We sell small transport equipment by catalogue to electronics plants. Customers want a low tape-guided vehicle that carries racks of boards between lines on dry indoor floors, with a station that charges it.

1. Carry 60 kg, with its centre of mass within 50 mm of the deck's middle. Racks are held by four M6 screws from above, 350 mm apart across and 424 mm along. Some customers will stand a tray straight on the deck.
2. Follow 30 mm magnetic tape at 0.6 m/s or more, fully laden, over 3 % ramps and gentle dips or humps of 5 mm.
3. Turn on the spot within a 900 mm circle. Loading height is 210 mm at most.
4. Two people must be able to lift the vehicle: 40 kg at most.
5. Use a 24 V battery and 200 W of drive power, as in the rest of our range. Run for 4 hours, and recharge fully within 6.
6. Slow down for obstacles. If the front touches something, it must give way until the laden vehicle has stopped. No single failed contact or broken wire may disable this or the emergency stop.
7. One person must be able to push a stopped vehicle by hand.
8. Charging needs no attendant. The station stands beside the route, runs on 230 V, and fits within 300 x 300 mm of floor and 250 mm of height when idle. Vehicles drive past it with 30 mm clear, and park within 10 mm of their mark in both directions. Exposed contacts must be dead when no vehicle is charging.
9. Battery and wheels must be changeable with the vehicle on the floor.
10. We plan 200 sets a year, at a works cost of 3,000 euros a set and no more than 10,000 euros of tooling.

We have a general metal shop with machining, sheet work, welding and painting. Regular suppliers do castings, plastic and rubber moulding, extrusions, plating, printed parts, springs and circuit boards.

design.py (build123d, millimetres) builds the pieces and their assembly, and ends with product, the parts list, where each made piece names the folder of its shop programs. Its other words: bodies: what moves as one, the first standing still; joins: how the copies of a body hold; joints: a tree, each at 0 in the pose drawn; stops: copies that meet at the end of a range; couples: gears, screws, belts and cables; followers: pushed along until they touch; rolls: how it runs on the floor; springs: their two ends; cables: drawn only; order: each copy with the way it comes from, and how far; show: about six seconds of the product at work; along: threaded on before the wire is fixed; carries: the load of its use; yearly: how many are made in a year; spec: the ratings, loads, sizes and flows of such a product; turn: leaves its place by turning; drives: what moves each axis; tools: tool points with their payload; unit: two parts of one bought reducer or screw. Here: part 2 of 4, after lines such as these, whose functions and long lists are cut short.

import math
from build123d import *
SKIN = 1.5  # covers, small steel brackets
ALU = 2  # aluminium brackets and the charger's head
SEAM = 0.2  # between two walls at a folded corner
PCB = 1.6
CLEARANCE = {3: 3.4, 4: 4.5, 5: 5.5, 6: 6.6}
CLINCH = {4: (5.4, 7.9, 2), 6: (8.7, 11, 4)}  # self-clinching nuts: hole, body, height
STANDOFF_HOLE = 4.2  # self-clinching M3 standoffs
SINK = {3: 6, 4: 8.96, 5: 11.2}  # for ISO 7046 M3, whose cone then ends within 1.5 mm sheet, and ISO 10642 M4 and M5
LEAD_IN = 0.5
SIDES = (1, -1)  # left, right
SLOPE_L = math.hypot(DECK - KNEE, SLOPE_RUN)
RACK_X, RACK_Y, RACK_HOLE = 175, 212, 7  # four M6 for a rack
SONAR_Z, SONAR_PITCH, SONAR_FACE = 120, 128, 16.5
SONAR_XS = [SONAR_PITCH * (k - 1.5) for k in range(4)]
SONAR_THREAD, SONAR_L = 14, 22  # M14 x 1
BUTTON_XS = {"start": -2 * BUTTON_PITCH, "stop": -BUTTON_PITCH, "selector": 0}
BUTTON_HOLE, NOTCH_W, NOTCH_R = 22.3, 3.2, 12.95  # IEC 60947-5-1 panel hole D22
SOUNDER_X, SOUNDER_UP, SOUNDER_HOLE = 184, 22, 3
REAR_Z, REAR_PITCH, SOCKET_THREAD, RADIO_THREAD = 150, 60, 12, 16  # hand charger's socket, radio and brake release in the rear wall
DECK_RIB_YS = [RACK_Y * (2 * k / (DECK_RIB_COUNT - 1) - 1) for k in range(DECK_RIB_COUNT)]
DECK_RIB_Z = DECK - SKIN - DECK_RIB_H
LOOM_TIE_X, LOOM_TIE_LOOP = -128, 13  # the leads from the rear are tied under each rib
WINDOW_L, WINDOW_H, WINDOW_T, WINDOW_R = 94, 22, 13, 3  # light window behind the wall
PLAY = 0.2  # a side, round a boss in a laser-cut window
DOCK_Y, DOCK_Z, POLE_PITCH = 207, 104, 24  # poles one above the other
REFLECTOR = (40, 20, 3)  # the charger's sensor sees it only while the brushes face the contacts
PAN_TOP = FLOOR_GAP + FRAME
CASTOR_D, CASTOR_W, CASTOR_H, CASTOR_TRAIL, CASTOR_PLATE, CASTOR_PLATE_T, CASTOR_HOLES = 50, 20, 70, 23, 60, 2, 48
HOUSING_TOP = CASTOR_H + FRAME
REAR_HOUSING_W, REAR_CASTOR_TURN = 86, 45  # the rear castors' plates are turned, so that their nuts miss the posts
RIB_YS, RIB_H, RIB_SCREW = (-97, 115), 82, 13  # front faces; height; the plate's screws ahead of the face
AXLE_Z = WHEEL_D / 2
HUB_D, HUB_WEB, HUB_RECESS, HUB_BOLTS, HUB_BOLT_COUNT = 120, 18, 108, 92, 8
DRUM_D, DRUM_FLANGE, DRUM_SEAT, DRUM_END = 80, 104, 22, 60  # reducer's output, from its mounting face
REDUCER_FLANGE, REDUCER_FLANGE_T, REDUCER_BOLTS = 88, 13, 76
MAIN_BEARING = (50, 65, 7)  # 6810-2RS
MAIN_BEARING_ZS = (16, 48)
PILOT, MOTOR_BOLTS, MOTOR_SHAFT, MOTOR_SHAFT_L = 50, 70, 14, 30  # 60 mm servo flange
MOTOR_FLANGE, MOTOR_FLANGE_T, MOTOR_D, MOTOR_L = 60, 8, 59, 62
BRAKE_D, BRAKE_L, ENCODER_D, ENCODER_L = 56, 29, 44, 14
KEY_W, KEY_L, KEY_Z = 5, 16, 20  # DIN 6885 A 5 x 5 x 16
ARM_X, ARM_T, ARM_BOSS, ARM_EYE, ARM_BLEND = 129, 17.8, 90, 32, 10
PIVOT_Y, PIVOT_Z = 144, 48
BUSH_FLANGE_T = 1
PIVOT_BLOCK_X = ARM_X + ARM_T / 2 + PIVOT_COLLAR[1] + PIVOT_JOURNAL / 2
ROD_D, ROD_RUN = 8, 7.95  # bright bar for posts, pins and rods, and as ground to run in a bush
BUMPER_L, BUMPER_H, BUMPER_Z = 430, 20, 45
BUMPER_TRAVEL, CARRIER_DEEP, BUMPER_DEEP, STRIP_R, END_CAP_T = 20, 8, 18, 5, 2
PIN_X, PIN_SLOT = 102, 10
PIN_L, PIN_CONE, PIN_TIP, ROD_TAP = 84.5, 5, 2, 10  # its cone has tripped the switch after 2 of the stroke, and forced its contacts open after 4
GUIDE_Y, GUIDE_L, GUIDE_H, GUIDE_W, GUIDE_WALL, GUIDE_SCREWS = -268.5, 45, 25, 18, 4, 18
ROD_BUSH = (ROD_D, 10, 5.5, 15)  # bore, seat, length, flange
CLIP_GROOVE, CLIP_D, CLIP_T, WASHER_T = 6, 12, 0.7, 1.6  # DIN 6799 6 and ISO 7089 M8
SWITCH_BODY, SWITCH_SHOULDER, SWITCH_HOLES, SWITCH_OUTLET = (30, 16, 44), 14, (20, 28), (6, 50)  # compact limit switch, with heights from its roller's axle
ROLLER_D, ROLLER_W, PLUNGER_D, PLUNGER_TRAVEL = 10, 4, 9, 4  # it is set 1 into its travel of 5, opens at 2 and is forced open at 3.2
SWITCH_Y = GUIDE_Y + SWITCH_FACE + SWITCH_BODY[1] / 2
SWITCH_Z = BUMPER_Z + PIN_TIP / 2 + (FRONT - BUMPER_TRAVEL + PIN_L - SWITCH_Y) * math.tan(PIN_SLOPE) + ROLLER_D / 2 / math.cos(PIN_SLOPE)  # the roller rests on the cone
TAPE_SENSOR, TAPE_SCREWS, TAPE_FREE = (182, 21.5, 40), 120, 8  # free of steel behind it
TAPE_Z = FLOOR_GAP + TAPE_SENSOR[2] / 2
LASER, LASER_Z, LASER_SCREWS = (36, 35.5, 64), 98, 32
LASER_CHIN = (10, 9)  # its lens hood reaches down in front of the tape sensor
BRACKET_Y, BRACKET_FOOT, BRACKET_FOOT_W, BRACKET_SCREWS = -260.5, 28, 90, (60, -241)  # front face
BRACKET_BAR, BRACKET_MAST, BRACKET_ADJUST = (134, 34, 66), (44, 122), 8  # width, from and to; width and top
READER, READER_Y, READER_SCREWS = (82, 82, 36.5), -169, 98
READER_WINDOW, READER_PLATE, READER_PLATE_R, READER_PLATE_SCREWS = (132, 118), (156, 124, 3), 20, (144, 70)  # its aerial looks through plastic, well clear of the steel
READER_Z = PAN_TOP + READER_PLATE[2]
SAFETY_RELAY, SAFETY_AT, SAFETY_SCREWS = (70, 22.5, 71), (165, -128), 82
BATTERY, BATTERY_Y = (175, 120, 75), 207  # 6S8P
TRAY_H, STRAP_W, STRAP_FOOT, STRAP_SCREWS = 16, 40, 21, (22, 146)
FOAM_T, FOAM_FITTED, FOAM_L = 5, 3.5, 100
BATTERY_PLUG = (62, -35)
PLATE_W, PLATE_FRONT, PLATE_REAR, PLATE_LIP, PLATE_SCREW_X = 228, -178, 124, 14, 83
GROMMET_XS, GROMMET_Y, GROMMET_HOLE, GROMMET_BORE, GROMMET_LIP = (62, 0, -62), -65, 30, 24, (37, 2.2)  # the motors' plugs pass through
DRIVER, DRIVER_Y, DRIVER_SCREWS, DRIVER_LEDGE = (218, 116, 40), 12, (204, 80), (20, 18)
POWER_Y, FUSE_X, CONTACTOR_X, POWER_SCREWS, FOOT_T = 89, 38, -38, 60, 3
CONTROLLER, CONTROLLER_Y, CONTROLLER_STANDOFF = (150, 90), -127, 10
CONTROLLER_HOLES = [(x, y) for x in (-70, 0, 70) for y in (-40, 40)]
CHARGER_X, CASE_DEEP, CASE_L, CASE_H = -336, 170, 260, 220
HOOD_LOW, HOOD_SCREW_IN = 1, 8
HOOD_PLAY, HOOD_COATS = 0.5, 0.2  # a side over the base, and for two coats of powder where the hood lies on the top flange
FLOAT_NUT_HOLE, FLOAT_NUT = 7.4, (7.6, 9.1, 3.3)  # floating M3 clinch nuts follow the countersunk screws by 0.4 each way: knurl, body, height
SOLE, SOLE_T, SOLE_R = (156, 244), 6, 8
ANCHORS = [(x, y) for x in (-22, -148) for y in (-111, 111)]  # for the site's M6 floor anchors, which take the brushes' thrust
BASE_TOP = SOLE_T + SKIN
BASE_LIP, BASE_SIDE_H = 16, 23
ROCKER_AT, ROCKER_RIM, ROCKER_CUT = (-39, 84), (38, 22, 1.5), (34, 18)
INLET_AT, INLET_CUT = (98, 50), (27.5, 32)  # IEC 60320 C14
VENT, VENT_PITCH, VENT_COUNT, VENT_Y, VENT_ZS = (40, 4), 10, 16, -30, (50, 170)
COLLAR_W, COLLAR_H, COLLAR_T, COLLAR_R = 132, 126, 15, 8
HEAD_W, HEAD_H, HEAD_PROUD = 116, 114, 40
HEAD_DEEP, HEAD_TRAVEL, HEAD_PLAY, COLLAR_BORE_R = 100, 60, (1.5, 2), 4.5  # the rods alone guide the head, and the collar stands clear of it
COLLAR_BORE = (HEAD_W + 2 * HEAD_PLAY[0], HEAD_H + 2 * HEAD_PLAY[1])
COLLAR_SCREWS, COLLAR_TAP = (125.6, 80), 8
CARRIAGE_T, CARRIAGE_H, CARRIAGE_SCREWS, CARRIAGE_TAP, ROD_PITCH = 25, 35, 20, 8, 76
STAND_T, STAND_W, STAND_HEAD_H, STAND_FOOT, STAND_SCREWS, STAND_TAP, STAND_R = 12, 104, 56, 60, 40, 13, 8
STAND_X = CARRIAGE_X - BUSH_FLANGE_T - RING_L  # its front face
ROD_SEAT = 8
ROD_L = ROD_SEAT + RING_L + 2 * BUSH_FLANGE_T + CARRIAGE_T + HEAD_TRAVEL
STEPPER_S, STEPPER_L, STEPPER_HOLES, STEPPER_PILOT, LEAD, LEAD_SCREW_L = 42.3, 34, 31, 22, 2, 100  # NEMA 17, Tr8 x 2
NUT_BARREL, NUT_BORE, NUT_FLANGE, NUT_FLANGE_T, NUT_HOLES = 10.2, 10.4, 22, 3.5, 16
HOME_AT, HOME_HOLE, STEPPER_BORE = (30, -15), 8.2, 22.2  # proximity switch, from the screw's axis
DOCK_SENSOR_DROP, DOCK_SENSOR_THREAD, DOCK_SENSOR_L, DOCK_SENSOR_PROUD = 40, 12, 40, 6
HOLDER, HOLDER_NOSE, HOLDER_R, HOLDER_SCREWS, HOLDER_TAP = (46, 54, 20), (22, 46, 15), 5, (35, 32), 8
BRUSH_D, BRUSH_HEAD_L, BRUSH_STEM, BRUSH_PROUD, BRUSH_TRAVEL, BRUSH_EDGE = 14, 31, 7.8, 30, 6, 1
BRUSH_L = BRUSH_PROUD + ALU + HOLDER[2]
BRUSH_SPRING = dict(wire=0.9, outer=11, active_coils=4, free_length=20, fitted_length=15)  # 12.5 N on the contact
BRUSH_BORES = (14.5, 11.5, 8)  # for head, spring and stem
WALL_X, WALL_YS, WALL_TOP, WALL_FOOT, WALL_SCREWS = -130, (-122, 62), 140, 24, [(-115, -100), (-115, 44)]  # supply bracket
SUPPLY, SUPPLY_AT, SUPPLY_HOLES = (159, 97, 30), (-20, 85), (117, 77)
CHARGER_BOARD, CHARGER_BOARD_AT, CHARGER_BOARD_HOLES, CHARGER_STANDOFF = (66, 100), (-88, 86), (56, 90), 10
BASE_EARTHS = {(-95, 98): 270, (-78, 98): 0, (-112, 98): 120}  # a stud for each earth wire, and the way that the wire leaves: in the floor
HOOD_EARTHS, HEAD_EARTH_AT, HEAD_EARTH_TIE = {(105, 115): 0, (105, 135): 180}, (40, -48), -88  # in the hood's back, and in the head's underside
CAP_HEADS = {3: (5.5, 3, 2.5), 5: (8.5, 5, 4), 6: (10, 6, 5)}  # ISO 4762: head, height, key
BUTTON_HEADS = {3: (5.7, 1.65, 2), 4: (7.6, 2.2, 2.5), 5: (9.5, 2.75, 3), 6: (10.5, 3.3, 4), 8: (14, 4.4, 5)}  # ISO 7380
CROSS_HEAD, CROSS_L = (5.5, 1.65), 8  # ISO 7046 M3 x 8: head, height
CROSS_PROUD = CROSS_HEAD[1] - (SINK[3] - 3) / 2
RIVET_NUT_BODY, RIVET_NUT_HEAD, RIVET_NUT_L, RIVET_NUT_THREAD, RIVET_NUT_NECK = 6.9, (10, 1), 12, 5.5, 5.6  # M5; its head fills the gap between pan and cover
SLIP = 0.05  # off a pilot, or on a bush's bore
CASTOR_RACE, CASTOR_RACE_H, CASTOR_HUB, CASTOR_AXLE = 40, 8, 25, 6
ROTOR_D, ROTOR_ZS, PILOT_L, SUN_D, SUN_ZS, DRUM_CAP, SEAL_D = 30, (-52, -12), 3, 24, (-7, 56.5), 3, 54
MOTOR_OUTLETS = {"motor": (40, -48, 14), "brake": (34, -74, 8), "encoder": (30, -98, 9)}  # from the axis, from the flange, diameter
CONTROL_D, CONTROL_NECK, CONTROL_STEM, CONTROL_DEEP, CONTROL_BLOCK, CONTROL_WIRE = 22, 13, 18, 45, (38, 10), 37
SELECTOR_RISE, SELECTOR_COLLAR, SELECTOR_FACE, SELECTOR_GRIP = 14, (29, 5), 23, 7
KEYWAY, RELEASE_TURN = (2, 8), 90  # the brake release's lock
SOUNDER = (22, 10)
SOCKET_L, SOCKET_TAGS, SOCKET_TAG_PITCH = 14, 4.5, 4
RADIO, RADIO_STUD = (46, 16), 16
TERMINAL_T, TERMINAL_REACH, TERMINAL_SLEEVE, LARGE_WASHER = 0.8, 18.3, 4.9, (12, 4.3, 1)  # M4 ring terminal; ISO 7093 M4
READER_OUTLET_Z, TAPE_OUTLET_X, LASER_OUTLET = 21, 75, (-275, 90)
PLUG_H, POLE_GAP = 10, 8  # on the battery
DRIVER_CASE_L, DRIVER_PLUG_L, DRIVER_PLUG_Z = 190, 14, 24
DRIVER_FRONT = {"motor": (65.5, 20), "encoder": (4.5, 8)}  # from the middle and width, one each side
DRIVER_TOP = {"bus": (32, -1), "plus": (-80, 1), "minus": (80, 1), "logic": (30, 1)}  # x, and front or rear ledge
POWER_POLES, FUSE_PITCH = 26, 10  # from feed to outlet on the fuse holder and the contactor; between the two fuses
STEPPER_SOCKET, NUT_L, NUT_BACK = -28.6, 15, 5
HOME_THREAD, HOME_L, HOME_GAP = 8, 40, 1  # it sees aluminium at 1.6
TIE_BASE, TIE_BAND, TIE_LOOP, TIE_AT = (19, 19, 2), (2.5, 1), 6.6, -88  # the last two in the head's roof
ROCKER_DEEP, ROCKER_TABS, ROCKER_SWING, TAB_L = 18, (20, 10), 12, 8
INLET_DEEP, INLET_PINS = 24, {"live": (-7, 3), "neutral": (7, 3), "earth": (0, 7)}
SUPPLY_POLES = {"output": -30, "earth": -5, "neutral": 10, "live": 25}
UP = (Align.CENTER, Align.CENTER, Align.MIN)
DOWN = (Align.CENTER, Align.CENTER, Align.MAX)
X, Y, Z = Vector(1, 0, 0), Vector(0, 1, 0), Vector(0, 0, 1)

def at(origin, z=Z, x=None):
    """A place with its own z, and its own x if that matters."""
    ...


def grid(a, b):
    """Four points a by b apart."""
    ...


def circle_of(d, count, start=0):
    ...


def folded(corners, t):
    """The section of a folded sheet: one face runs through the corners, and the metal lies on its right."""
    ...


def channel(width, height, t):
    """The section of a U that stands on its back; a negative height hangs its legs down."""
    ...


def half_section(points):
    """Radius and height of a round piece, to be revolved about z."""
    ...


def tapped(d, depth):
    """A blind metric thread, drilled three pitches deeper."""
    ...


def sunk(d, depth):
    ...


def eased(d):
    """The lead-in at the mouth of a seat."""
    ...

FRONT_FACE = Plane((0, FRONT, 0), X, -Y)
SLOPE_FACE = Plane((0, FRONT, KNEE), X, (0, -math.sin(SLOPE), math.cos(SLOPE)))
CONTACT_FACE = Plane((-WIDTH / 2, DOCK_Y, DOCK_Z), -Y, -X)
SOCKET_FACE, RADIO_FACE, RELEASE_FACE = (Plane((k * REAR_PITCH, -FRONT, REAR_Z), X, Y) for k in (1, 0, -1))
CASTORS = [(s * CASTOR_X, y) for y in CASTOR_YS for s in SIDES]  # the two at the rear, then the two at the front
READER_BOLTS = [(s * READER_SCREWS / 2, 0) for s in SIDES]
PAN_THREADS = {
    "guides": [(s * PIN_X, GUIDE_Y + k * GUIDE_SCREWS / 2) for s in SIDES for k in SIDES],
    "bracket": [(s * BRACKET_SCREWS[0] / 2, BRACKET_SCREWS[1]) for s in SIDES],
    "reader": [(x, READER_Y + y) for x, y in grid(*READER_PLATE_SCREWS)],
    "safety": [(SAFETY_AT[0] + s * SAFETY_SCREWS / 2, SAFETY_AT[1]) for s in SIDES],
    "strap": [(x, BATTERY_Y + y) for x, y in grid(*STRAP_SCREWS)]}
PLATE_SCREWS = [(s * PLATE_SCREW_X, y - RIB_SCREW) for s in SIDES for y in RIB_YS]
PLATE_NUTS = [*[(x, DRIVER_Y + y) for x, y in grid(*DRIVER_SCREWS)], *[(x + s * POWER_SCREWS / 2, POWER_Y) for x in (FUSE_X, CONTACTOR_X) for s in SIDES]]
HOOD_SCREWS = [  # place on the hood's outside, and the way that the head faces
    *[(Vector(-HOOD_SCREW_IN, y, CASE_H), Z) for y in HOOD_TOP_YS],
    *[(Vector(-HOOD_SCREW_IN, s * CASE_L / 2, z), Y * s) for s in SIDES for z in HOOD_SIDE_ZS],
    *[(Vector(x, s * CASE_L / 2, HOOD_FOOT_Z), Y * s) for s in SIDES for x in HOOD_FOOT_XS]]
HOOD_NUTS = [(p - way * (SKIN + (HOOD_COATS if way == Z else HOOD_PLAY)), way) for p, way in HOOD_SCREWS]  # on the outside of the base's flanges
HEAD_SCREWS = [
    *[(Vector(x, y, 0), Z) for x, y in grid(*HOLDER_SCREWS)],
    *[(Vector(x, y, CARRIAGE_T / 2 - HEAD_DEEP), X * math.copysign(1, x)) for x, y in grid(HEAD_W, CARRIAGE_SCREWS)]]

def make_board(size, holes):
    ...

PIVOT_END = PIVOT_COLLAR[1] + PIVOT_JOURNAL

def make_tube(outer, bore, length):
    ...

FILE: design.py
# ================================================================ Brackets for the electrics
def make_sensor_bracket():
    """Its origin is the foot of its front face."""
    bar_w, bar_low, bar_top = BRACKET_BAR
    mast_w, mast_top = BRACKET_MAST
    with BuildPart() as bracket:
        extrude(Plane.YZ * folded([(BRACKET_FOOT, 0), (0, 0), (0, bar_top - PAN_TOP)], ALU), BRACKET_FOOT_W / 2, both=True)
        with BuildSketch(Plane.XZ) as upright:
            with Locations((0, bar_low - PAN_TOP)):
                Rectangle(bar_w, bar_top - bar_low, align=(Align.CENTER, Align.MIN))
                Rectangle(mast_w, mast_top - bar_low, align=(Align.CENTER, Align.MIN))
            fillet(upright.vertices(), ALU)
            with Locations(*[(s * TAPE_SCREWS / 2, TAPE_Z - PAN_TOP + BRACKET_ADJUST) for s in SIDES]):  # the tape sensor's height is set here
                SlotCenterToCenter(BRACKET_ADJUST, CLEARANCE[4], rotation=90, mode=Mode.SUBTRACT)
            with Locations(*[(0, LASER_Z - PAN_TOP + s * LASER_SCREWS / 2) for s in SIDES]):
                Circle(CLEARANCE[4] / 2, mode=Mode.SUBTRACT)
        extrude(amount=-ALU)
        with Locations(*[(x, y - BRACKET_Y) for x, y in PAN_THREADS["bracket"]]):
            Hole(CLEARANCE[4] / 2)
    return bracket.part


def make_reader_plate():
    with BuildPart() as plate:
        with BuildSketch():
            RectangleRounded(*READER_PLATE[:2], READER_PLATE_R)
            with Locations(*grid(*READER_PLATE_SCREWS), *READER_BOLTS):
                Circle(CLEARANCE[4] / 2, mode=Mode.SUBTRACT)
        extrude(amount=READER_PLATE[2])
    return plate.part


STRAP_L = BATTERY[1] + 2 * SKIN + 1  # over its legs


def make_battery_tray():
    with BuildPart() as tray:
        extrude(Plane.XZ * channel(BATTERY[0] + 2 * SKIN + 1, TRAY_H, SKIN), BATTERY[1] / 2, both=True)
        with BuildSketch():
            RectangleRounded(STRAP_W, STRAP_L + 2 * (STRAP_FOOT - 2 * SKIN), ALU)
        extrude(amount=SKIN)
        with GridLocations(*STRAP_SCREWS, 2, 2):
            Hole(CLEARANCE[4] / 2)
    return tray.part


def make_battery_strap():
    top, leg = BATTERY[2] + FOAM_FITTED + SKIN, STRAP_L / 2
    toe = leg + STRAP_FOOT - 2 * SKIN
    with BuildPart() as strap:
        extrude(Plane.YZ * folded([(-toe, SKIN), (-leg, SKIN), (-leg, top), (leg, top), (leg, SKIN), (toe, SKIN)], SKIN), STRAP_W / 2, both=True)
        with GridLocations(*STRAP_SCREWS, 2, 2):
            Hole(CLEARANCE[4] / 2)
    return strap.part


def make_battery_pad():
    with BuildPart() as pad:
        with BuildSketch():
            RectangleRounded(STRAP_W, FOAM_L, FOAM_T)
        extrude(amount=-FOAM_T)
    return pad.part


def make_electronics_plate():
    with BuildPart() as plate:
        extrude(Plane.XZ.offset(-PLATE_REAR) * channel(PLATE_W, PLATE_LIP, ALU), PLATE_REAR - PLATE_FRONT)
        with BuildSketch():
            with Locations(*PLATE_SCREWS):
                Circle(CLEARANCE[4] / 2)
            with Locations(*PLATE_NUTS):
                Circle(CLINCH[4][0] / 2)
            with Locations(*[(x, CONTROLLER_Y + y) for x, y in CONTROLLER_HOLES]):
                Circle(STANDOFF_HOLE / 2)
            with Locations(*[(x, GROMMET_Y) for x in GROMMET_XS]):
                Circle(GROMMET_HOLE / 2)
        extrude(amount=ALU, mode=Mode.SUBTRACT)
    return plate.part


def make_controller_board():
    return make_board(CONTROLLER, CONTROLLER_HOLES)


# ================================================================ Charger
ROCKER_FACE = Plane((*ROCKER_AT, CASE_H), Y, Z)
INLET_FACE = Plane((-CASE_DEEP, *INLET_AT), -Y, -X)
HOOD_EARTH_FACES = [Plane((-CASE_DEEP, y, z), -Z, X) for y, z in HOOD_EARTHS]


STAND_BOLTS = [(STAND_X - STAND_T / 2, s * STAND_SCREWS / 2) for s in SIDES]


def make_sole_plate():
    with BuildPart() as plate:
        with BuildSketch():
            with Locations((-CASE_DEEP / 2, 0)):
                RectangleRounded(*SOLE, SOLE_R)
            with Locations(*ANCHORS):
                Circle(CLEARANCE[6] / 2, mode=Mode.SUBTRACT)
        extrude(amount=SOLE_T)
        for d, points in ((5, STAND_BOLTS), (4, WALL_SCREWS)):
            with Locations(*[at((x, y, 0), -Z) for x, y in points]):
                sunk(d, SOLE_T)
    return plate.part


def make_charger_hood():
    # Back, top and both ends from one blank. Its corners are welded and ground flush, and are drawn as the open seams before welding
    bend = 2 * SKIN
    with BuildPart() as hood:
        extrude(Plane.XZ * folded([(-CASE_DEEP, HOOD_LOW), (-CASE_DEEP, CASE_H), (0, CASE_H)], SKIN), CASE_L / 2 - bend, both=True)
        extrude(Plane((-CASE_DEEP, 0, HOOD_LOW), -Y, Z) * channel(CASE_L, CASE_DEEP, SKIN), CASE_H - bend - HOOD_LOW)
        with Locations((0, 0, CASE_H)):
            Box(CASE_DEEP - bend, CASE_L, SKIN, align=(Align.MAX, Align.CENTER, Align.MAX))
        with Locations(*[(0, s * (CASE_L - SKIN) / 2, HOOD_LOW) for s in SIDES]):
            Box(CASE_DEEP - bend, SKIN, CASE_H - SKIN - SEAM - HOOD_LOW, align=(Align.MAX, Align.CENTER, Align.MIN))
        with BuildSketch(ROCKER_FACE):
            Rectangle(*ROCKER_CUT)
        with BuildSketch(INLET_FACE):
            RectangleRounded(*INLET_CUT, 1)
        with BuildSketch(*[face.reverse() for face in HOOD_EARTH_FACES]):
            Circle(4 / 2)
        with BuildSketch(Plane((-CASE_DEEP, VENT_Y, 0), -Y, -X)):  # air comes in low and leaves high
            with Locations(*[(0, z) for z in VENT_ZS]), GridLocations(VENT_PITCH, 0, VENT_COUNT, 1):
                SlotOverall(*VENT, rotation=90)
        extrude(amount=-SKIN, mode=Mode.SUBTRACT)
        with Locations(*[at(p, way) for p, way in HOOD_SCREWS]):
            sunk(3, bend)
    return hood.part


def make_charger_base():
    """Floor and front, with the flanges that the hood is screwed to."""
    bend = 2 * SKIN
    inside, top, rear = CASE_L - 2 * (SKIN + HOOD_PLAY), CASE_H - SKIN - HOOD_COATS, bend - CASE_DEEP
    with BuildPart() as base:
        extrude(Plane.XZ * folded([(-BASE_LIP, top), (0, top), (0, SOLE_T), (rear, SOLE_T)], SKIN), inside / 2 - bend, both=True)
        extrude(Plane((rear, 0, SOLE_T), Y, X) * channel(inside, BASE_SIDE_H, SKIN), -rear - BASE_LIP - SKIN)
        extrude(Plane((0, 0, SOLE_T + bend), Y, Z) * channel(inside, BASE_LIP, SKIN), top - SOLE_T - 2 * bend)
        with BuildSketch(Plane((0, 0, DOCK_Z), Y, X)):
            RectangleRounded(*COLLAR_BORE, COLLAR_BORE_R)
            with GridLocations(*COLLAR_SCREWS, 2, 2):
                Circle(CLEARANCE[3] / 2)
        with BuildSketch(Plane.XY.offset(BASE_TOP)):
            with Locations(*ANCHORS):
                Circle(CLEARANCE[6] / 2)
            with Locations(*STAND_BOLTS):
                Circle(CLEARANCE[5] / 2)
            with Locations(*WALL_SCREWS):
                Circle(CLEARANCE[4] / 2)
            with Locations(*BASE_EARTHS):
                Circle(4 / 2)
        extrude(amount=-SKIN, mode=Mode.SUBTRACT)
        with Locations(*[at(p, way) for p, way in HOOD_NUTS]):
            Hole(FLOAT_NUT_HOLE / 2, bend)
    return base.part


def make_collar():
    with BuildPart() as collar:
        with BuildSketch():
            RectangleRounded(COLLAR_W, COLLAR_H, COLLAR_R)
            RectangleRounded(*COLLAR_BORE, COLLAR_BORE_R, mode=Mode.SUBTRACT)
        extrude(amount=COLLAR_T)
        with Locations(*[at((x, y, 0), -Z) for x, y in grid(*COLLAR_SCREWS)]):
            tapped(3, COLLAR_TAP)
    return collar.part


HEAD_EARTH_FACE = Plane((HEAD_EARTH_AT[0], -HEAD_H / 2, HEAD_EARTH_AT[1]), -Z, Y)


def make_head():
    """A folded sleeve with open corners; its face lies on z = 0."""
    bend = 2 * ALU
    with BuildPart() as head:
        extrude(Plane.XZ * channel(HEAD_W, -HEAD_DEEP, ALU), HEAD_H / 2 - bend, both=True)
        extrude(Plane.YZ * channel(HEAD_H, -HEAD_DEEP, ALU), HEAD_W / 2 - bend, both=True)
        with BuildSketch():
            RectangleRounded(HOLDER_NOSE[0] + 2 * PLAY, HOLDER_NOSE[1] + 2 * PLAY, HOLDER_R + PLAY)
            with Locations((0, -DOCK_SENSOR_DROP)):
                Circle(DOCK_SENSOR_THREAD / 2 + 0.15)
        with BuildSketch(HEAD_EARTH_FACE.reverse()):
            Circle(4 / 2)
        extrude(amount=-ALU, mode=Mode.SUBTRACT)
        with Locations(*[at(p, way) for p, way in HEAD_SCREWS]):
            sunk(3, bend)
    return head.part


HOLDER_STEPS = [BRUSH_PROUD + ALU - BRUSH_HEAD_L - drop for drop in (BRUSH_TRAVEL, BRUSH_SPRING["fitted_length"])]  # floors under the brush's head and its spring


def make_brush_holder():
    with BuildPart() as holder:
        with BuildSketch():
            RectangleRounded(*HOLDER[:2], HOLDER_R)
        extrude(amount=-HOLDER[2])
        with BuildSketch():
            RectangleRounded(*HOLDER_NOSE[:2], HOLDER_R)
        extrude(amount=HOLDER_NOSE[2])
        for d, floor in zip(BRUSH_BORES, (*HOLDER_STEPS, -HOLDER[2])):
            with Locations(*[(0, s * POLE_PITCH / 2, HOLDER_NOSE[2]) for s in SIDES]):
                Hole(d / 2, HOLDER_NOSE[2] - floor)
        with GridLocations(*HOLDER_SCREWS, 2, 2):
            tapped(3, HOLDER_TAP)
    return holder.part


def make_brush():
    r, stem, neck = BRUSH_D / 2, BRUSH_STEM / 2, BRUSH_L - BRUSH_HEAD_L
    with BuildPart() as brush:
        revolve(half_section([(0, 0), (stem - LEAD_IN, 0), (stem, LEAD_IN), (stem, neck), (r, neck), (r, BRUSH_L - BRUSH_EDGE), (r - BRUSH_EDGE, BRUSH_L), (0, BRUSH_L)]), Axis.Z)
        with Locations(at((0, 0, 0), -Z)):
            tapped(4, ROD_TAP)
    return brush.part


def make_brush_spring():
    return make_tube(BRUSH_SPRING["outer"], BRUSH_SPRING["outer"] - 2 * BRUSH_SPRING["wire"], BRUSH_SPRING["fitted_length"])


CARRIAGE_L = HEAD_W - 2 * ALU
CARRIAGE_END_HOLES = [(Vector(x, y, CARRIAGE_T / 2), X * math.copysign(1, x)) for x, y in grid(CARRIAGE_L, CARRIAGE_SCREWS)]


def make_carriage():
    with BuildPart() as carriage:
        Box(CARRIAGE_L, CARRIAGE_H, CARRIAGE_T, align=UP)
        Hole(NUT_BORE / 2)
        with GridLocations(ROD_PITCH, 0, 2, 1):  # H7
            Hole(ROD_BUSH[1] / 2)
        with Locations(*[at((s * ROD_PITCH / 2, 0, z), way) for s in SIDES for z, way in ((0, -Z), (CARRIAGE_T, Z))]):
            eased(ROD_BUSH[1])
        with Locations(*[at((x, y, 0), -Z) for x, y in circle_of(NUT_HOLES, 4, 45)], *[at(p, way) for p, way in CARRIAGE_END_HOLES]):
            tapped(3, CARRIAGE_TAP)
    return carriage.part


STAND_DROP = DOCK_Z - BASE_TOP


def make_motor_stand():
    """The lead screw's axis is z, and the front face lies on z = 0."""
    with BuildPart() as stand:
        with BuildSketch() as outline:
            Rectangle(STAND_W, STAND_HEAD_H)
            Rectangle(STAND_FOOT, STAND_DROP, align=(Align.CENTER, Align.MAX))
            fillet(outline.vertices().filter_by_position(Axis.Y, -STAND_HEAD_H, STAND_HEAD_H), STAND_R)
        extrude(amount=-STAND_T)
        Hole(STEPPER_BORE / 2)
        with GridLocations(STEPPER_HOLES, STEPPER_HOLES, 2, 2):
            Hole(CLEARANCE[3] / 2)
        with GridLocations(ROD_PITCH, 0, 2, 1):
            Hole(ROD_D / 2, ROD_SEAT)
            Hole(CLEARANCE[4] / 2)
            eased(ROD_D)
        with Locations(HOME_AT):
            Hole(HOME_HOLE / 2)
        with Locations(*[at((s * STAND_SCREWS / 2, -STAND_DROP, -STAND_T / 2), -Y) for s in SIDES]):
            tapped(5, STAND_TAP)
    return stand.part


def make_guide_rod():
    with BuildPart() as rod:
        Cylinder(ROD_RUN / 2, ROD_L, align=UP)
        chamfer(rod.edges().filter_by(GeomType.CIRCLE), LEAD_IN)
        with Locations(at((0, 0, 0), -Z), (0, 0, ROD_L)):
            tapped(4, ROD_TAP)
    return rod.part


def make_supply_bracket():
    with BuildPart() as bracket:
        extrude(Plane.XZ.offset(-WALL_YS[1]) * folded([(WALL_FOOT, 0), (0, 0), (0, WALL_TOP - BASE_TOP)], SKIN), WALL_YS[1] - WALL_YS[0])
        with BuildSketch(Plane((0, 0, -BASE_TOP), Y, X)):
            with Locations(SUPPLY_AT), GridLocations(*SUPPLY_HOLES, 2, 2):
                Circle(CLEARANCE[3] / 2)
            with Locations(CHARGER_BOARD_AT), GridLocations(*CHARGER_BOARD_HOLES, 2, 2):
                Circle(STANDOFF_HOLE / 2)
        extrude(amount=SKIN, mode=Mode.SUBTRACT)
        with Locations(*[(x - WALL_X, y) for x, y in WALL_SCREWS]):
            Hole(CLINCH[4][0] / 2)
    return bracket.part


def make_charger_board():
    return make_board(CHARGER_BOARD, grid(*CHARGER_BOARD_HOLES))


# ================================================================ Bought: fasteners
def hexagon(flats):
    with BuildSketch() as outline:
        RegularPolygon(flats / 2, 6, major_radius=False)
    return outline.sketch


def make_cap_screw(d, length):
    head, high, key = CAP_HEADS[d]
    with BuildPart() as screw:
        Cylinder(head / 2, high, align=UP)
        Cylinder(d / 2, length, align=DOWN)
        extrude(Plane.XY.offset(high) * hexagon(key), -high / 2, mode=Mode.SUBTRACT)
    return screw.part


def make_button_screw(d, length):
    head, high, key = BUTTON_HEADS[d]
    with BuildPart() as screw:
        Cylinder(head / 2, high, align=UP)
        fillet(screw.edges().group_by(Axis.Z)[-1], 0.85 * high)
        Cylinder(d / 2, length, align=DOWN)
        extrude(Plane.XY.offset(high) * hexagon(key), -high / 2, mode=Mode.SUBTRACT)
    return screw.part


def make_sunk_screw(d, length):
    with BuildPart() as screw:
        Cone(d / 2, SINK[d] / 2, (SINK[d] - d) / 2, align=DOWN)
        Cylinder(d / 2, length, align=DOWN)
        extrude(hexagon(2 * d / 3), -d / 3, mode=Mode.SUBTRACT)
    return screw.part


def make_cross_screw():
    (head, high), r = CROSS_HEAD, 3 / 2
    with BuildPart() as screw:
        revolve(half_section([(0, CROSS_PROUD - CROSS_L), (r, CROSS_PROUD - CROSS_L), (r, CROSS_PROUD - high), (head / 2, (head - SINK[3]) / 2), (head / 2, CROSS_PROUD), (0, CROSS_PROUD)]), Axis.Z)
        with BuildSketch(Plane.XY.offset(CROSS_PROUD)):
            Rectangle(3, 0.7)
            Rectangle(0.7, 3)
        extrude(amount=-1.2, mode=Mode.SUBTRACT)
    return screw.part


def make_rivet_nut():
    """As sold, before it is set."""
    with BuildPart() as nut:
        Cylinder(RIVET_NUT_HEAD[0] / 2, RIVET_NUT_HEAD[1], align=UP)
        Cylinder(RIVET_NUT_BODY / 2, RIVET_NUT_L, align=DOWN)
        Hole(5 / 2)
        with Locations((0, 0, RIVET_NUT_THREAD - RIVET_NUT_L)):
            Cylinder(RIVET_NUT_NECK / 2, RIVET_NUT_L, align=UP, mode=Mode.SUBTRACT)
    return nut.part


def make_nut(d, flats, high):
    with BuildPart() as nut:
        extrude(hexagon(flats), high)
        Hole(d / 2)
    return nut.part


def make_clinch_nut(d, shank, body, high):
    with BuildPart() as nut:
        Cylinder(body / 2, high, align=UP)
        Cylinder(shank / 2, 0.9, align=DOWN)
        Hole(d / 2)
    return nut.part


def make_pin(d, length):
    with BuildPart() as pin:
        Cylinder(d / 2, length, align=UP)
    return pin.part


def make_clip():
    with BuildPart() as clip:
        Cylinder(CLIP_D / 2, CLIP_T, align=UP)
        Box(CLIP_D, 0.85 * CLIP_GROOVE, CLIP_T, align=(Align.MIN, Align.CENTER, Align.MIN), mode=Mode.SUBTRACT)
        Hole(CLIP_GROOVE / 2)
    return clip.part


def make_bush(bore, seat, length, flange):
    """The underside of its flange lies on z = 0."""
    with BuildPart() as bush:
        Cylinder(flange / 2, BUSH_FLANGE_T, align=UP)
        Cylinder(seat / 2, length - BUSH_FLANGE_T, align=DOWN)
        Hole((bore + SLIP) / 2)
    return bush.part


def make_grommet(seat, bore, panel, lip, thick):
    with BuildPart() as grommet:
        with Locations((0, 0, -thick / 2), (0, 0, panel + thick / 2)):
            Cylinder(lip / 2, thick)
        fillet(grommet.edges().filter_by(GeomType.CIRCLE), 0.4 * thick)
        Cylinder(seat / 2, panel, align=UP)
        Hole(bore / 2)
    return grommet.part


def tie_drop(loop):
    """From a tie mount's seat to the middle of its loop."""
    return TIE_BASE[2] + 0.7 * TIE_BAND[1] + loop / 2


def make_tie_mount(loop):
    """A sticky base with its cable tie drawn into a loop about y."""
    with BuildPart() as mount:
        Box(*TIE_BASE, align=UP)
        with Locations(at((0, 0, tie_drop(loop)), Y)):
            Cylinder(loop / 2 + TIE_BAND[1], TIE_BAND[0])
            Cylinder(loop / 2, TIE_BAND[0], mode=Mode.SUBTRACT)
    return mount.part


def make_ring_terminal():
    """Its wire leaves along x."""
    with BuildPart() as terminal:
        Cylinder(8.5 / 2, TERMINAL_T, align=UP)
        Box(9, 3.4, TERMINAL_T, align=(Align.MIN, Align.CENTER, Align.MIN))
        Hole(4.3 / 2)
        with Locations(at((TERMINAL_REACH, 0, TERMINAL_SLEEVE / 2), X)):
            Cylinder(TERMINAL_SLEEVE / 2, 10.5, align=DOWN)
            Hole(1.5, 8)
    return terminal.part


# ================================================================ Bought: castor; its plate's top lies on z = 0 and its wheel trails toward -x
CASTOR_CROWN = -CASTOR_PLATE_T - CASTOR_RACE_H
CASTOR_HUB_AT = (-CASTOR_TRAIL, 0, CASTOR_D / 2 - CASTOR_H)


def make_castor_plate():
    with BuildPart() as plate:
        with BuildSketch():
            RectangleRounded(CASTOR_PLATE, CASTOR_PLATE, 5)
            with GridLocations(CASTOR_HOLES, CASTOR_HOLES, 2, 2):
                Circle(6.2 / 2, mode=Mode.SUBTRACT)
        extrude(amount=-CASTOR_PLATE_T)
        with Locations((0, 0, -CASTOR_PLATE_T)):  # upper ball race and king pin
            Cone(0.46 * CASTOR_RACE, 0.36 * CASTOR_RACE, CASTOR_RACE_H / 2 - 0.2, align=DOWN)
            Cylinder(4, CASTOR_RACE_H + 3, align=DOWN)
        with Locations((0, 0, CASTOR_CROWN - CASTOR_PLATE_T - 0.2)):
            Cone(3.6, 5.8, 1.8, align=DOWN)
    return plate.part


def make_castor_fork():
    t = CASTOR_PLATE_T
    with BuildPart() as fork:
        extrude(Plane((0, 0, CASTOR_CROWN), Y, X) * channel(CASTOR_HUB + 2 * t, -CASTOR_H, t), CASTOR_D, both=True)
        with BuildSketch(Plane.XZ):
            with Locations(CASTOR_HUB_AT[::2]):
                Circle(8)
            with Locations((0, CASTOR_CROWN - CASTOR_RACE_H / 2)):
                Rectangle(CASTOR_RACE, CASTOR_RACE_H)
            make_hull()
        extrude(amount=CASTOR_D, both=True, mode=Mode.INTERSECT)
        with Locations((0, 0, CASTOR_CROWN)):  # lower ball race
            Cone(CASTOR_RACE / 2, 0.46 * CASTOR_RACE, CASTOR_RACE_H / 2, align=UP)
        Cylinder(4.1, 2 * CASTOR_RACE_H, align=DOWN, mode=Mode.SUBTRACT)
        with Locations(at(CASTOR_HUB_AT, Y)):
            Cylinder(CASTOR_AXLE / 2, CASTOR_HUB + 2 * t)
        for s in SIDES:
            extrude(Plane(CASTOR_HUB_AT, X, Y * s).offset(CASTOR_HUB / 2 + t) * hexagon(10), 4)
    return fork.part

def make_castor_wheel():
    with BuildPart() as wheel:
        with Locations(at(CASTOR_HUB_AT, Y)):
            Cylinder(CASTOR_D / 2, CASTOR_W)
        fillet(wheel.edges().filter_by(GeomType.CIRCLE), 3)
        with Locations(*[at(Vector(CASTOR_HUB_AT) + Y * s * CASTOR_W / 2, Y) for s in SIDES]):
            Cylinder(CASTOR_D / 3, 0.6 * CASTOR_W, mode=Mode.SUBTRACT)
        with Locations(at(CASTOR_HUB_AT, Y)):
            Cylinder(7.5, CASTOR_HUB - 0.4)
            Hole(CASTOR_AXLE / 2 + 0.1)
    return wheel.part


# ================================================================ Bought: motor and wheel reducer; each has its mounting face on z = 0, and z points outboard
def outlet(name):
    reach, z, d = MOTOR_OUTLETS[name]
    with Locations(at((reach, 0, z), X)):
        Cylinder(d / 2, reach - MOTOR_SHAFT, align=DOWN)


def make_motor_stator():
    with BuildPart() as stator:
        with BuildSketch():
            RectangleRounded(MOTOR_FLANGE, MOTOR_FLANGE, 4)
            with PolarLocations(MOTOR_BOLTS / 2, 4, 45):
                Circle(CLEARANCE[5] / 2, mode=Mode.SUBTRACT)
        extrude(amount=-MOTOR_FLANGE_T)
        Cylinder((PILOT - SLIP) / 2, PILOT_L, align=UP)
        Cylinder(MOTOR_D / 2, MOTOR_L, align=DOWN)
        outlet("motor")
        Hole((MOTOR_SHAFT + SLIP) / 2)
        with Locations((0, 0, sum(ROTOR_ZS) / 2)):
            Cylinder(ROTOR_D / 2 + 0.5, ROTOR_ZS[1] - ROTOR_ZS[0] + 0.2, mode=Mode.SUBTRACT)
    return stator.part


def make_motor_rotor():
    with BuildPart() as rotor:
        Cylinder(MOTOR_SHAFT / 2, MOTOR_SHAFT_L, align=UP)
        chamfer(rotor.edges().group_by(Axis.Z)[-1], LEAD_IN)
        Cylinder(MOTOR_SHAFT / 2, MOTOR_L + BRAKE_L + ENCODER_L / 2, align=DOWN)
        with Locations((0, 0, sum(ROTOR_ZS) / 2)):
            Cylinder(ROTOR_D / 2, ROTOR_ZS[1] - ROTOR_ZS[0])
        with BuildSketch(Plane((0, 0, KEY_Z), Z, X)):
            SlotOverall(KEY_L, KEY_W)
        extrude(amount=MOTOR_SHAFT / 2 + 2)
    return rotor.part


def make_motor_brake():
    with BuildPart() as brake:
        with Locations((0, 0, -MOTOR_L)):
            Cylinder(BRAKE_D / 2, BRAKE_L, align=DOWN)
        chamfer(brake.edges().group_by(Axis.Z)[0], 1)
        outlet("brake")
        Hole(MOTOR_SHAFT / 2 + 0.1)
    return brake.part


def make_motor_encoder():
    with BuildPart() as encoder:
        with Locations((0, 0, -MOTOR_L - BRAKE_L)):
            Cylinder(ENCODER_D / 2, ENCODER_L, align=DOWN)
            fillet(encoder.edges().group_by(Axis.Z)[0], 2)
            Hole(MOTOR_SHAFT / 2 + 0.1, ENCODER_L / 2 + 1)
        outlet("encoder")
    return encoder.part


def make_reducer_carrier():
    bore, _, wide = MAIN_BEARING
    with BuildPart() as carrier:
        Cylinder((PILOT - SLIP) / 2, PILOT_L, align=DOWN)
        Cylinder(REDUCER_FLANGE / 2, REDUCER_FLANGE_T, align=UP)
        Cylinder(SEAL_D / 2, MAIN_BEARING_ZS[0], align=UP)
        Cylinder(bore / 2, MAIN_BEARING_ZS[1] + wide, align=UP)
        Hole(SUN_D / 2 + 0.1)
        with PolarLocations(REDUCER_BOLTS / 2, 4):
            Hole(5 / 2)
    return carrier.part


def make_reducer_sun():
    low, top = SUN_ZS
    deep = MOTOR_SHAFT_L - ARM_T + 1 - low
    with BuildPart() as sun:
        with Locations((0, 0, low)):
            Cylinder(SUN_D / 2, top - low, align=UP)
            Cylinder(MOTOR_SHAFT / 2, deep, align=UP, mode=Mode.SUBTRACT)
            with Locations((0, 0, top - low)):
                Cylinder(SUN_D / 2 + 2, top - MAIN_BEARING_ZS[1] - MAIN_BEARING[2] - SLIP, align=DOWN)
            Box(MOTOR_SHAFT / 2 + 2.3, KEY_W, deep, align=(Align.MIN, Align.CENTER, Align.MIN), mode=Mode.SUBTRACT)
    return sun.part


def make_reducer_drum():
    _, outer, wide = MAIN_BEARING
    near, far = MAIN_BEARING_ZS
    seat, ring, drum, back = outer / 2, outer / 2 - 2, (DRUM_D - SLIP) / 2, REDUCER_FLANGE_T + 1
    with BuildPart() as output:
        revolve(half_section([(seat, back), (DRUM_FLANGE / 2, back), (DRUM_FLANGE / 2, DRUM_SEAT), (drum, DRUM_SEAT), (drum, DRUM_END - 1), (drum - 1, DRUM_END), (0, DRUM_END),
                              (0, DRUM_END - DRUM_CAP), (ring, DRUM_END - DRUM_CAP), (ring, far + wide), (seat, far + wide), (seat, far), (ring, far), (ring, near + wide), (seat, near + wide)]), Axis.Z)
        with PolarLocations(HUB_BOLTS / 2, HUB_BOLT_COUNT):
            Hole(5 / 2)
    return output.part


def make_bearing_ring(outside):
    bore, outer, wide = MAIN_BEARING
    balls = (bore + outer) / 2
    return make_tube(outer, balls + SLIP, wide) if outside else make_tube(balls - SLIP, bore, wide)


def make_reducer_seal():
    return make_tube(MAIN_BEARING[1], SEAL_D + SLIP, 1.5)


# ================================================================ Bought: controls and sensors; a panel's outside lies on z = 0
def make_control_body(collar, high):
    with BuildPart() as body:
        Cylinder(collar / 2, high, align=UP)
        fillet(body.edges().group_by(Axis.Z)[-1], 1)
        Cylinder(CONTROL_D / 2, CONTROL_NECK, align=DOWN)
        Box(NOTCH_R - PLAY, NOTCH_W - 2 * PLAY, SKIN - PLAY, align=(Align.MIN, Align.CENTER, Align.MAX))
        with Locations((0, 0, high)):
            Hole(CONTROL_STEM / 2 + 0.1, high + CONTROL_NECK - 2)
    return body.part


def make_control_nut():
    with BuildPart() as nut:
        Cylinder(29 / 2, 6, align=DOWN)
        with PolarLocations(29 / 2, 12):
            Hole(1.4)
        Hole(CONTROL_D / 2)
    return nut.part


def make_control_contacts(blocks):
    with BuildPart() as contacts:
        with BuildSketch(Plane.XY.offset(-CONTROL_NECK)):
            RectangleRounded(29, 29, 2)
        extrude(amount=-6)
        with Locations((0, 0, -CONTROL_DEEP)), GridLocations(0, CONTROL_BLOCK[1], 1, blocks):
            Box(CONTROL_BLOCK[0], CONTROL_BLOCK[1] - 0.3, CONTROL_DEEP - CONTROL_NECK - 6, align=UP)
            with GridLocations(CONTROL_BLOCK[0] - 10, 0, 2, 1):  # terminal screws
                Cylinder(3, 4, mode=Mode.SUBTRACT)
    return contacts.part


def make_mushroom(d, rise, under, flat, drop):
    with BuildPart() as head:
        revolve(half_section([(0, -4), (CONTROL_STEM / 2, -4), (CONTROL_STEM / 2, under), (d / 2, under), (d / 2, rise - drop), (flat / 2, rise), (0, rise)]), Axis.Z)
        fillet(head.edges().filter_by(GeomType.CIRCLE).filter_by(lambda e: e.radius > d / 2 - 0.1), 1)
    return head.part


def make_selector_handle():
    high = SELECTOR_COLLAR[1]
    with BuildPart() as handle:
        with Locations((0, 0, high + 0.1)):
            Cylinder(SELECTOR_FACE / 2, 2, align=UP)
            Cylinder(CONTROL_STEM / 2, high + CONTROL_NECK - 2, align=DOWN)
        with BuildSketch(Plane.XY.offset(high + 2)):
            SlotOverall(SELECTOR_FACE - 1, SELECTOR_GRIP, rotation=90)
        extrude(amount=SELECTOR_RISE - high - 2)
        fillet(handle.edges().group_by(Axis.Z)[-1], 1.5)
        with Locations((0, 0, SELECTOR_RISE)):  # pointer
            Box(1.2, SELECTOR_FACE / 2, 0.5, align=(Align.CENTER, Align.MIN, Align.MAX), mode=Mode.SUBTRACT)
    return handle.part


def make_lock_barrel():
    """It is drawn without its key, which comes out only at rest."""
    high = SELECTOR_COLLAR[1]
    with BuildPart() as barrel:
        with Locations((0, 0, high + 0.1)):
            Cylinder(SELECTOR_FACE / 2, 2, align=UP)
            Cylinder(CONTROL_STEM / 2, high + CONTROL_NECK - 2, align=DOWN)
            Box(*KEYWAY, 2 * CONTROL_NECK, mode=Mode.SUBTRACT)
    return barrel.part


def make_sonar():
    with BuildPart() as sonar:
        Cylinder(SONAR_FACE / 2, 1, align=UP)
        chamfer(sonar.edges().group_by(Axis.Z)[-1], 0.5)
        Cylinder(SONAR_THREAD / 2, SONAR_L, align=DOWN)
        with BuildSketch(Plane.XY.offset(1)):  # the rubber ring round the transducer
            Circle(5.5)
            Circle(4, mode=Mode.SUBTRACT)
        extrude(amount=-0.6, mode=Mode.SUBTRACT)
    return sonar.part


def make_sounder():
    with BuildPart() as sounder:
        Cylinder(SOUNDER[0] / 2, SOUNDER[1], align=DOWN)
        Hole(SOUNDER_HOLE / 2, 3)
    return sounder.part


def make_charge_socket():
    with BuildPart() as socket:
        Cylinder(13.8 / 2, 2, align=UP)
        Cylinder(SOCKET_THREAD / 2, SOCKET_L, align=DOWN)
        with Locations((0, 0, 2)):
            Hole(6.3 / 2, 10)
        with Locations((0, 0, -8)):
            Cylinder(2.45 / 2, 9, align=UP)
        with Locations((0, 0, -SOCKET_L)), GridLocations(0, SOCKET_TAG_PITCH, 1, 3):
            Box(2.2, 0.4, SOCKET_TAGS, align=DOWN)
    return socket.part


def make_radio():
    """Its aerial lies in the plastic cap, outside the steel."""
    with BuildPart() as radio:
        Cylinder(RADIO[0] / 2, RADIO[1], align=UP)
        fillet(radio.edges().group_by(Axis.Z)[-1], 5)
        Cylinder(RADIO_THREAD / 2, RADIO_STUD, align=DOWN)
    return radio.part


def make_reflector():
    with BuildPart() as reflector:
        with BuildSketch():
            RectangleRounded(*REFLECTOR[:2], 2)
        extrude(amount=REFLECTOR[2])
    return reflector.part


def make_dock_sensor():
    with BuildPart() as sensor:
        with Locations((0, 0, DOCK_SENSOR_PROUD)):
            Cylinder(DOCK_SENSOR_THREAD / 2, DOCK_SENSOR_L, align=DOWN)
            Hole(4, 0.5)  # lens
    return sensor.part


def make_switch_body():
    """The roller's axle is x, and the body stands above it."""
    with BuildPart() as body:
        with BuildSketch(Plane.XY.offset(SWITCH_SHOULDER)):
            RectangleRounded(*SWITCH_BODY[:2], 1)
        extrude(amount=SWITCH_BODY[2])
        with Locations((0, 0, ROLLER_D)):
            Cylinder(SWITCH_BODY[1] / 2 - 1, SWITCH_SHOULDER - ROLLER_D, align=UP)
            Cylinder((PLUNGER_D + SLIP) / 2, ROLLER_D + PLUNGER_TRAVEL, align=UP, mode=Mode.SUBTRACT)
        with Locations(*[at((s * SWITCH_HOLES[0] / 2, 0, SWITCH_HOLES[1]), Y) for s in SIDES]):
            Hole(4.2 / 2)
        with Locations(at((0, SWITCH_BODY[1] / 2, SWITCH_OUTLET[1]), Y)):
            Cylinder(4, SWITCH_OUTLET[0], align=UP)
    return body.part


def make_switch_plunger():
    with BuildPart() as plunger:
        Cylinder(PLUNGER_D / 2, 2 * ROLLER_D, align=UP)
        with Locations(at((0, 0, 0), X)):
            Cylinder(ROLLER_D / 2, ROLLER_W)
    return plunger.part


SENSOR_TAP = 8
TAPE_HOLES = [(s * TAPE_SCREWS / 2, BRACKET_ADJUST) for s in SIDES]
LASER_HOLES = [(0, s * LASER_SCREWS / 2) for s in SIDES]


def make_tape_sensor():
    """Its back lies on z = 0, and y is up; the laser likewise."""
    with BuildPart() as sensor:
        Box(TAPE_SENSOR[0], TAPE_SENSOR[2], TAPE_SENSOR[1], align=UP)
        fillet(sensor.edges().filter_by(Axis.X), 1.5)
        with Locations(at((TAPE_OUTLET_X, TAPE_SENSOR[2] / 2, TAPE_SENSOR[1] / 2), Y)):
            Cylinder(4, 6, align=UP)
        with Locations(*TAPE_HOLES):
            Cylinder(4 / 2, SENSOR_TAP, align=UP, mode=Mode.SUBTRACT)
    return sensor.part


def make_laser_sensor():
    wide, deep, high = LASER
    with BuildPart() as sensor:
        Box(wide, high, deep, align=UP)
        with Locations((0, -high / 2, deep)):
            Box(wide, LASER_CHIN[1], LASER_CHIN[0], align=(Align.CENTER, Align.MAX, Align.MAX))
        with Locations(at((wide / 2, LASER_OUTLET[1] - LASER_Z, BRACKET_Y - LASER_OUTLET[0]), X)):
            Cylinder(4, 6, align=UP)
        with Locations(*LASER_HOLES):
            Cylinder(4 / 2, SENSOR_TAP, align=UP, mode=Mode.SUBTRACT)
    return sensor.part


def make_card_reader():
    """Its ears and its aerial, which looks down, lie on z = 0."""
    with BuildPart() as reader:
        with BuildSketch():
            RectangleRounded(*READER[:2], 4)
        extrude(amount=READER[2])
        with BuildSketch():
            RectangleRounded(READER_SCREWS + 12, 24, 4)
        extrude(amount=FOOT_T)
        with GridLocations(READER_SCREWS, 0, 2, 1):
            Hole(CLEARANCE[4] / 2)
        with Locations(at((0, -READER[1] / 2, READER_OUTLET_Z), -Y)):
            Cylinder(4, 6, align=UP)
    return reader.part


# ================================================================ Bought: power
def make_battery():
    with BuildPart() as battery:
        Box(*BATTERY, align=UP)
        fillet(battery.edges(), 3)
        with Locations((*BATTERY_PLUG, BATTERY[2])):
            Box(2 * POLE_GAP, POLE_GAP, PLUG_H, align=UP)
    return battery.part


DRIVER_LEDGE_Y = (DRIVER[1] - DRIVER_LEDGE[0]) / 2


def make_motor_driver():
    long, wide, high = DRIVER
    upper = wide - 2 * DRIVER_LEDGE[0]
    with BuildPart() as driver:
        Box(long, wide, FOOT_T, align=UP)
        with GridLocations(*DRIVER_SCREWS, 2, 2):
            Hole(CLEARANCE[4] / 2)
        Box(DRIVER_CASE_L, wide, DRIVER_LEDGE[1], align=UP)
        Box(DRIVER_CASE_L, upper, high, align=UP)
        with Locations((0, 0, high)), GridLocations(0, 8, 1, 9):  # cooling fins
            Box(DRIVER_CASE_L, 5, 8, align=DOWN, mode=Mode.SUBTRACT)
        for x, plug in DRIVER_FRONT.values():
            with Locations(*[(s * x, -upper / 2, DRIVER_PLUG_Z) for s in SIDES]):
                Box(plug, DRIVER_PLUG_L, PLUG_H, align=(Align.CENTER, Align.MAX, Align.CENTER))
        with Locations(*[(x, s * DRIVER_LEDGE_Y, DRIVER_LEDGE[1]) for x, s in DRIVER_TOP.values()]):
            Box(12, 10, PLUG_H, align=UP)
    return driver.part


def make_power_block(high, ways):
    """The fuse holder and the contactor have the same foot."""
    with BuildPart() as block:
        with BuildSketch():
            RectangleRounded(POWER_SCREWS + 12, 24, 4)
            with GridLocations(POWER_SCREWS, 0, 2, 1):
                Circle(CLEARANCE[4] / 2, mode=Mode.SUBTRACT)
        extrude(amount=FOOT_T)
        with BuildSketch():
            RectangleRounded(POWER_SCREWS - 16, 24, 2)
        extrude(amount=high - 5)
        with Locations((POWER_POLES / 2, 0)):
            Box(10, 2 * FUSE_PITCH - 2, high, align=UP)
        with GridLocations(0, FUSE_PITCH, 1, ways):
            Box(8, 8, high, align=UP)
            with Locations((-POWER_POLES / 2, 0)):
                Box(10, 2 * FUSE_PITCH / ways - 2, high, align=UP)
    return block.part


def make_safety_relay():
    long, wide, high = SAFETY_RELAY
    with BuildPart() as relay:
        with BuildSketch():
            RectangleRounded(SAFETY_SCREWS + 12, wide, 4)
            with GridLocations(SAFETY_SCREWS, 0, 2, 1):
                Circle(CLEARANCE[4] / 2, mode=Mode.SUBTRACT)
        extrude(amount=FOOT_T)
        Box(long, wide, high - PLUG_H, align=UP)
        Box(long - 2 * PLUG_H, wide / 2, high, align=UP)  # its plug
    return relay.part


SUPPLY_TAP = 6


def make_supply():
    with BuildPart() as supply:
        Box(*SUPPLY, align=DOWN)
        with Locations((0, 0, -SUPPLY[2])), GridLocations(8, 0, 16, 1):  # louvres
            Box(3, SUPPLY[1] - 20, 1, align=UP, mode=Mode.SUBTRACT)
        with Locations(*[(SUPPLY[0] / 2, y, -SUPPLY[2] / 2) for y in SUPPLY_POLES.values()]):
            Box(4, 9, 12)
        with GridLocations(*SUPPLY_HOLES, 2, 2):
            Hole(3 / 2, SUPPLY_TAP)
    return supply.part


def make_inlet():
    with BuildPart() as inlet:
        with BuildSketch():
            RectangleRounded(31, 36, 2)
        extrude(amount=3)
        with BuildSketch():
            RectangleRounded(INLET_CUT[0] - 2 * PLAY, INLET_CUT[1] - 2 * PLAY, 2.3)
        extrude(amount=-INLET_DEEP)
        with BuildSketch(Plane((0, 5, 3))):  # IEC 60320 C14
            Polygon((-12.3, -8.3), (12.3, -8.3), (12.3, 3.3), (7.3, 8.3), (-7.3, 8.3), (-12.3, 3.3), align=None)
        extrude(amount=-16.5, mode=Mode.SUBTRACT)
        with Locations(*INLET_PINS.values()):
            Box(2, 4, INLET_DEEP, align=DOWN)
            with Locations((0, 0, -INLET_DEEP)):
                Box(0.8, 6.3, TAB_L, align=DOWN)
        with BuildSketch(Plane((0, -10.2, 3))):  # fuse drawer
            Rectangle(24, 8)
            Rectangle(23, 7, mode=Mode.SUBTRACT)
        extrude(amount=-1.5, mode=Mode.SUBTRACT)
        extrude(snaps(INLET_CUT[0]), 4, both=True)
    return inlet.part


def snaps(cut):
    """Two barbs that spring out behind a panel."""
    with BuildSketch(Plane.XZ) as barbs:
        Polygon((-cut / 2 - 0.6, -SKIN - 0.1), (-cut / 2 + 0.5, -SKIN - 7), (-cut / 2 + 0.5, -SKIN - 0.1), align=None)
        mirror(about=Plane.YZ)
    return barbs.sketch


ROCKER_KEY, ROCKER_PIVOT = (30, 14), -4


def make_rocker_body():
    with BuildPart() as body:
        Box(*ROCKER_RIM, align=UP)
        Box(ROCKER_CUT[0] - 2 * PLAY, ROCKER_CUT[1] - 2 * PLAY, ROCKER_DEEP, align=DOWN)
        Box(ROCKER_KEY[0] + 2, ROCKER_KEY[1] + 2 * PLAY, ROCKER_DEEP + 4, mode=Mode.SUBTRACT)
        with Locations(at((0, 0, ROCKER_PIVOT), Y)):
            Cylinder(1.1, ROCKER_KEY[1] + 2.2, mode=Mode.SUBTRACT)
        with Locations((0, 0, -ROCKER_DEEP)), GridLocations(*ROCKER_TABS, 2, 2):
            Box(0.8, 6.3, TAB_L, align=DOWN)
        extrude(snaps(ROCKER_CUT[0]), 4, both=True)
    return body.part


def make_rocker_key():
    half = ROCKER_KEY[0] / 2
    with BuildPart() as key:
        with BuildSketch(Plane.XZ):
            Polygon((-half, -3.5), (0, -7), (half, -4), (half, 1), (0, -1.5), (-half, -2), align=None)
        extrude(amount=ROCKER_KEY[1] / 2, both=True)
        with Locations(at((0, 0, ROCKER_PIVOT), Y)):
            Cylinder(1, ROCKER_KEY[1] + 2)
    return key.part


STEPPER_TAP = 4.5


def make_stepper():
    with BuildPart() as stepper:
        Box(STEPPER_S, STEPPER_S, STEPPER_L, align=DOWN)
        chamfer(stepper.edges().filter_by(Axis.Z), 4.5)
        Cylinder(STEPPER_PILOT / 2, 2, align=UP)
        Cylinder(ROD_D / 2 + 0.1, STEPPER_L / 2, mode=Mode.SUBTRACT)
        with GridLocations(STEPPER_HOLES, STEPPER_HOLES, 2, 2):
            Hole(3 / 2, STEPPER_TAP)
        with Locations((0, -STEPPER_S / 2, STEPPER_SOCKET)):
            Box(16, 4, 5)
    return stepper.part


def make_lead_screw():
    with BuildPart() as screw:
        Cylinder(ROD_D / 2, LEAD_SCREW_L, align=UP)
        chamfer(screw.edges().group_by(Axis.Z)[-1], 0.8)
        Cylinder(ROD_D / 2, STEPPER_L / 4 - 0.2, align=DOWN)
    return screw.part


def make_lead_nut():
    with BuildPart() as nut:
        Cylinder(NUT_FLANGE / 2, NUT_FLANGE_T, align=DOWN)
        with Locations((0, 0, -NUT_BACK)):
            Cylinder(NUT_BARREL / 2, NUT_L, align=UP)
        with PolarLocations(NUT_HOLES / 2, 4, 45):
            Hole(3.5 / 2)
        Hole((ROD_D + SLIP) / 2)
    return nut.part


def make_home_switch():
    with BuildPart() as switch:
        Cylinder(HOME_THREAD / 2, HOME_L, align=DOWN)
    return switch.part


# ================================================================ Places
FLIP = Rot(180, 0, 0)


def on(frames, points, z=0, turn=Location()):
    """Each of the points, at height z in each of the frames."""
    return [frame * Location((x, y, z)) * turn for frame in frames for x, y in points]


def point(frame, x=0, y=0, z=0):
    return (frame * Location((x, y, z))).position


WORLD, MIDDLE = [Location()], [(0, 0)]
OVER_CASTORS = [at((x, y, CASTOR_H), Z, X * math.copysign(1, x)) for x, y in CASTORS]  # x points outboard
REAR_HOUSINGS, HOUSINGS = OVER_CASTORS[:2], OVER_CASTORS[2:]
POSTS = [Location((math.copysign(RACK_X, x), math.copysign(RACK_Y, y), HOUSING_TOP)) for x, y in CASTORS]
CASTOR_FRAMES = [at((x, y, CASTOR_H), Z, -Y) for x, y in CASTORS]
CASTOR_PLATES = on(CASTOR_FRAMES[:2], MIDDLE, 0, Rot(0, 0, REAR_CASTOR_TURN)) + CASTOR_FRAMES[2:]
CASTOR_BOLTS = grid(CASTOR_HOLES, CASTOR_HOLES)
RIBS = [at((0, y, PAN_TOP), Z, -X) for y in RIB_YS]
DECK_RIBS = [Location((0, y, DECK_RIB_Z)) for y in DECK_RIB_YS]
LOOM_TIES = on(DECK_RIBS[1:], [(LOOM_TIE_X, 0)], 0, FLIP)
COVER_BOARD_AT = DECK_RIBS[0] * Pos(Z=SKIN - CONTROLLER_STANDOFF) * FLIP
ARMS = [at((s * ARM_X, 0, AXLE_Z), X, Y) for s in SIDES]
REDUCERS = [at((s * (ARM_X + ARM_T / 2), 0, AXLE_Z), X * s, -Y) for s in SIDES]
MOTORS = on(REDUCERS, MIDDLE, -ARM_T)
WHEELS = on(REDUCERS, MIDDLE, DRUM_SEAT)
BEARINGS = [frame * Pos(Z=z) for frame in REDUCERS for z in MAIN_BEARING_ZS]
PIVOTS = [at((s * (ARM_X + ARM_T / 2), PIVOT_Y, PIVOT_Z), X * s) for s in SIDES]
PIVOT_ENDS = [end for frame in PIVOTS for end in (frame * Pos(Z=-ARM_T) * FLIP, frame * Pos(Z=PIVOT_END))]
PIVOT_BLOCKS = [at((s * PIVOT_BLOCK_X, PIVOT_Y, PIVOT_Z), X * s, Y * s) for s in SIDES]
BUMPER = (FRONT_FACE.offset(BUMPER_TRAVEL).location * Pos(Y=BUMPER_Z))
PINS = [(s * PIN_X, 0) for s in SIDES]
GUIDES = [(x, GUIDE_Y) for x, _ in PINS]
SWITCHES = [Location((x, SWITCH_Y, SWITCH_Z)) for x, _ in PINS]
SWITCH_BOLTS = [frame * at((s * SWITCH_HOLES[0] / 2, SWITCH_BODY[1] / 2, SWITCH_HOLES[1]), Y) for frame in SWITCHES for s in SIDES]  # under their nuts
TAPE, LASER_AT = (at((0, BRACKET_Y, z), -Y, X) for z in (TAPE_Z, LASER_Z))
SONARS = on([FRONT_FACE.location], [(x, SONAR_Z) for x in SONAR_XS])
WINDOWS = on([FRONT_FACE.location], [(s * SONAR_PITCH, SONAR_Z) for s in (-1, 1)], -SKIN)
LIGHTS = on(WINDOWS, MIDDLE, -WINDOW_T - PCB)
START, STOP, SELECTOR = on([SLOPE_FACE.location], [(x, SLOPE_L / 2) for x in BUTTON_XS.values()])
SOUNDER_AT = SLOPE_FACE.location * Pos(SOUNDER_X, SOUNDER_UP, -SKIN)
RELEASE = RELEASE_FACE.location
READER_AT = Location((0, READER_Y, READER_Z))
SAFETY = Location((*SAFETY_AT, PAN_TOP))
CONTACTS = on([CONTACT_FACE.location], [(0, s * POLE_PITCH / 2) for s in SIDES])
